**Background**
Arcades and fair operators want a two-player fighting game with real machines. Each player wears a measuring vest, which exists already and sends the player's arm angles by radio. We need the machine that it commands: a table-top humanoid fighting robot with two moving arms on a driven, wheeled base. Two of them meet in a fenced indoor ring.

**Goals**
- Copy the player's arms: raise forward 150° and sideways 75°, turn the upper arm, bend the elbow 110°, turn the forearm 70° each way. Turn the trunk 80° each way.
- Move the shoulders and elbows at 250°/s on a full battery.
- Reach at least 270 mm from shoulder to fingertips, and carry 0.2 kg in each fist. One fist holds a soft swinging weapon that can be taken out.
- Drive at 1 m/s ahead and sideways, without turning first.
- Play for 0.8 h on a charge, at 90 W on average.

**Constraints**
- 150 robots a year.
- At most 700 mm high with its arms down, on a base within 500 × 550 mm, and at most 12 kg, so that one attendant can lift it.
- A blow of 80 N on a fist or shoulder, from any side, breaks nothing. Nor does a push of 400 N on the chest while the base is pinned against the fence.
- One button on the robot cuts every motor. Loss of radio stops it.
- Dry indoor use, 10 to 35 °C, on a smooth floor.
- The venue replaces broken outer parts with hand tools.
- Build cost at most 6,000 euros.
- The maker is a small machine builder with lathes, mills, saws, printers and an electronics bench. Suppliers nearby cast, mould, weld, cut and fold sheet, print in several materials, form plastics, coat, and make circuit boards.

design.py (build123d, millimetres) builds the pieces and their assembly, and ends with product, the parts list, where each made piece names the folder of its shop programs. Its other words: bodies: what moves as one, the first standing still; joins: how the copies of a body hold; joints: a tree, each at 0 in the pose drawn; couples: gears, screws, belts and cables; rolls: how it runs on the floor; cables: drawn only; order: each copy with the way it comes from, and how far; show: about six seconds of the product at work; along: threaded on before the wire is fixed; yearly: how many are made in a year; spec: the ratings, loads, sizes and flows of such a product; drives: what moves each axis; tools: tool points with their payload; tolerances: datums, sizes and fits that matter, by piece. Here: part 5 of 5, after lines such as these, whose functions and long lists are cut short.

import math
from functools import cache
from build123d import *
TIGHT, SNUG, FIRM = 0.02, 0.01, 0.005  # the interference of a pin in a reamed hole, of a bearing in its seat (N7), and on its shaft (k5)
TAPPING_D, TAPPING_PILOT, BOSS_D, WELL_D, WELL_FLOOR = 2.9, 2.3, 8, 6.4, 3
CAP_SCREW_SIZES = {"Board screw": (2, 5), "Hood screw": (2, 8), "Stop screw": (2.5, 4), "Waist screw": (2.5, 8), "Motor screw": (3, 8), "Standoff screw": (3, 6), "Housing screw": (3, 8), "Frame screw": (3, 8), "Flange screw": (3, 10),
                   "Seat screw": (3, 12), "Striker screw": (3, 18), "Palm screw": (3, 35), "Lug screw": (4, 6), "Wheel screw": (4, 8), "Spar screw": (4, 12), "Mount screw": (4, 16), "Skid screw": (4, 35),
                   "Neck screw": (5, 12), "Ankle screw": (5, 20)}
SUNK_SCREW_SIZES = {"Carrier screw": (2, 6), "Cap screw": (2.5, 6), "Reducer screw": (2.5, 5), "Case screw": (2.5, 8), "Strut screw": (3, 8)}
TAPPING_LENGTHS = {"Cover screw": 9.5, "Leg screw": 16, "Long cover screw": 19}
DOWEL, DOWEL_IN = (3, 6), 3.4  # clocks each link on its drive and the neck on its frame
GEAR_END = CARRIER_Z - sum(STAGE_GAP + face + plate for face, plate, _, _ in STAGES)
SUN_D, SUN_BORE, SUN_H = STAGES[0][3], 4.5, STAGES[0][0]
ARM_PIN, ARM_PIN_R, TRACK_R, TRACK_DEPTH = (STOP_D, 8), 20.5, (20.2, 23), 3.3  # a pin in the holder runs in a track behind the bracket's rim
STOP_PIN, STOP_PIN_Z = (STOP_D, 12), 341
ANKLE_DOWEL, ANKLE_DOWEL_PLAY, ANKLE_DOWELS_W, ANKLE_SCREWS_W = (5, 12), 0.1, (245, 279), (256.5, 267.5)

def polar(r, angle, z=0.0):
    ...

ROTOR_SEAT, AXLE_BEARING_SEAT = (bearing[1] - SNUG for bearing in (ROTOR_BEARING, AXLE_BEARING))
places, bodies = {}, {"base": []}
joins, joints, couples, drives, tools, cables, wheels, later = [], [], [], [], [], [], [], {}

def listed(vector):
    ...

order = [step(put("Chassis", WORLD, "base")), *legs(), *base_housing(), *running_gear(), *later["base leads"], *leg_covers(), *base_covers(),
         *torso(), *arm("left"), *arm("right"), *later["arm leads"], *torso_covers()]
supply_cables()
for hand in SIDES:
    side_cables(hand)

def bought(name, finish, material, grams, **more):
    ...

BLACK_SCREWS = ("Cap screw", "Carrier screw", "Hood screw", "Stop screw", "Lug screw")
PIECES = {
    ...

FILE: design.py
    "Chain link": bought("welded chain link, 1.6 mm wire", "zinc steel", "mild steel S235", 0.7), "Striker foam": bought("foam grip sleeve 28x13x92", "white foam", "foam", 4),
    **{piece: {"bought": f"ISO2338 {d}x{length}"} for piece, (d, length) in (("Dowel", DOWEL), ("Ankle dowel", ANKLE_DOWEL), ("Stop pin", STOP_PIN), ("Arm stop pin", ARM_PIN))},
    "Link pin": {"bought": "ISO2338 3x14"}, "Standoff": {"bought": "STANDOFF M3x12"}, "Insert": {"bought": "INSERT M3x4"},
    "Shroud insert": {"bought": "INSERT M4x6"}, "Pulley screw": {"bought": "ISO4026 M3x5"}, "Striker nut": {"bought": "ISO10511 M3"},
    **{piece: {"bought": f"{standard} M{m}x{length}", "finish": "blackened steel" if piece in BLACK_SCREWS else "stainless steel"}
       for standard, sizes in (("ISO4762", CAP_SCREW_SIZES), ("ISO10642", SUNK_SCREW_SIZES)) for piece, (m, length) in sizes.items()},
    **{piece: {"bought": f"TAPPING {TAPPING_D}x{length}"} for piece, length in TAPPING_LENGTHS.items()},
}

product = {
    "name": "Teleoperated humanoid fighting robot on a mecanum base",
    "yearly": 150,
    "pieces": PIECES, "bodies": bodies, "joins": joins, "joints": joints, "couples": couples, "drives": drives, "tools": tools,
    "tolerances": {"Rotor shaft": {"features": [{"at": listed(polar((SUN_BORE + TIGHT) / 2, 0, GEAR_END + SUN_H / 2)), "size": "js6"}]}},  # the sun's press fit carries the motor's torque
    "rolls": {"along": [0, -1, 0], "wheels": wheels},
    # Rails: 22.2 V, 15 A at most, from the pack through its plug, the fuse and the kill switch, which cuts every drive, to the power board. There two P-FETs ramp
    # the rail up in 7 ms (5 A into 1.4 mF), and a shunt tells the controller the pack's current, which it keeps within the fuse.
    # 3.3 V, 0.5 A at most, from a step-down converter on the power board and on the main board, and 40 mA from a regulator on each drive board.
    # Wheel motors and their Hall encoders: four DRV8871 bridges (2 A limit) and the controller of the power board, by one six-core cable each.
    # Joint motors, Hall sensors and output encoders: the DRV8313 bridge (2.5 A peak) and the MT6701 of each drive's own board. There are no brakes or fans.
    # Its shunt is read both ways; the bridge's comparator chops the current at 2.7 A, under the 3 A from which it trips, and the joint's controller clears a trip by the reset pin.
    # A joint gives 2.5 A x 0.033 N m/A x 100 x 0.73 = 6 N m at most; the lesser ratings are current limits. The speeds are those on a full pack.
    # Bus, four cores: 22.2 V and ground in the sizes below, and a twisted RS-485 pair of 0.14 mm2 (AWG 26).
    # From the power board: a feed up each leg to the main board (radio, hit sensor), 0.75 mm2 (AWG 18), 8.5 A plugs, 7 A fuse each;
    # and a lead up the left leg to the waist drive, 0.34 mm2, 3 A fuse. From the main board, with 6.5 A plugs: to each pitch drive (0.34 mm2) and roll drive (0.5 mm2), 3 A fuse each;
    # to each yaw drive with the forearm drive (0.5 mm2) and the elbow drive (0.34 mm2) behind it, 3.3 A at their peaks, 4 A fuse.
    # The 6.5 A plugs crimp AWG 26 to 20: 0.5 mm2 is AWG 20, 1.3 over its thin-wall ETFE, and 0.34 mm2 is AWG 22.
    # Chest light: a transistor and a 0.25 A fuse on the main board, by a two-core lead.
    # Charging, 2 A: the socket's pin through a 3 A fuse and a blocking diode on the power board to the pack's charge pole; its sleeve by the board's ground to the pack's minus.
    # Zero: each encoder reads the output shaft behind the clutch, and is zeroed on the test stand with the dowel toward the first port; the dowel carries that zero to the link.
    # Stops: waist, roll and elbow have a steel pin in a milled track, pitch and yaw a lug between two screw heads; no cable crosses the wrist.
    "cables": cables,
    "order": order,
    "show": [{"light": True, "seconds": 0.2},
             {"move": {"left shoulder roll": 20, "right shoulder roll": 25, "left shoulder pitch": 15, "right shoulder pitch": 15}, "seconds": 0.6},
             {"move": {"roll": 250, "left arm yaw": 65, "left elbow": 95, "left shoulder pitch": 30, "right arm yaw": 70, "right elbow": 60, "right shoulder pitch": 40}, "seconds": 1.2},
             {"move": {"waist": -35, "left shoulder pitch": 90, "left elbow": 0, "left forearm roll": 80, "left shoulder roll": 15}, "seconds": 0.7},
             {"move": {"waist": -50, "left shoulder pitch": 30, "left elbow": 95, "left forearm roll": 0, "left shoulder roll": 20, "right shoulder pitch": 150, "right elbow": 40}, "seconds": 1},
             {"move": {"waist": 45, "right shoulder pitch": 60, "right elbow": 0, "right forearm roll": -45}, "seconds": 0.8},
             {"move": {"roll": 0, "waist": 0, "left arm yaw": 0, "left elbow": 0, "right arm yaw": 0, "right forearm roll": 0, "left shoulder pitch": 15, "right shoulder pitch": 15}, "seconds": 1.2},
             {"move": {"left shoulder roll": 0, "right shoulder roll": 0, "left shoulder pitch": 0, "right shoulder pitch": 0}, "seconds": 0.5}],
    "spec": {"size": [None, None, 600], "grams": 9000, "volts": 22.2, "watts": 90, "run_hours": 0.8},
}
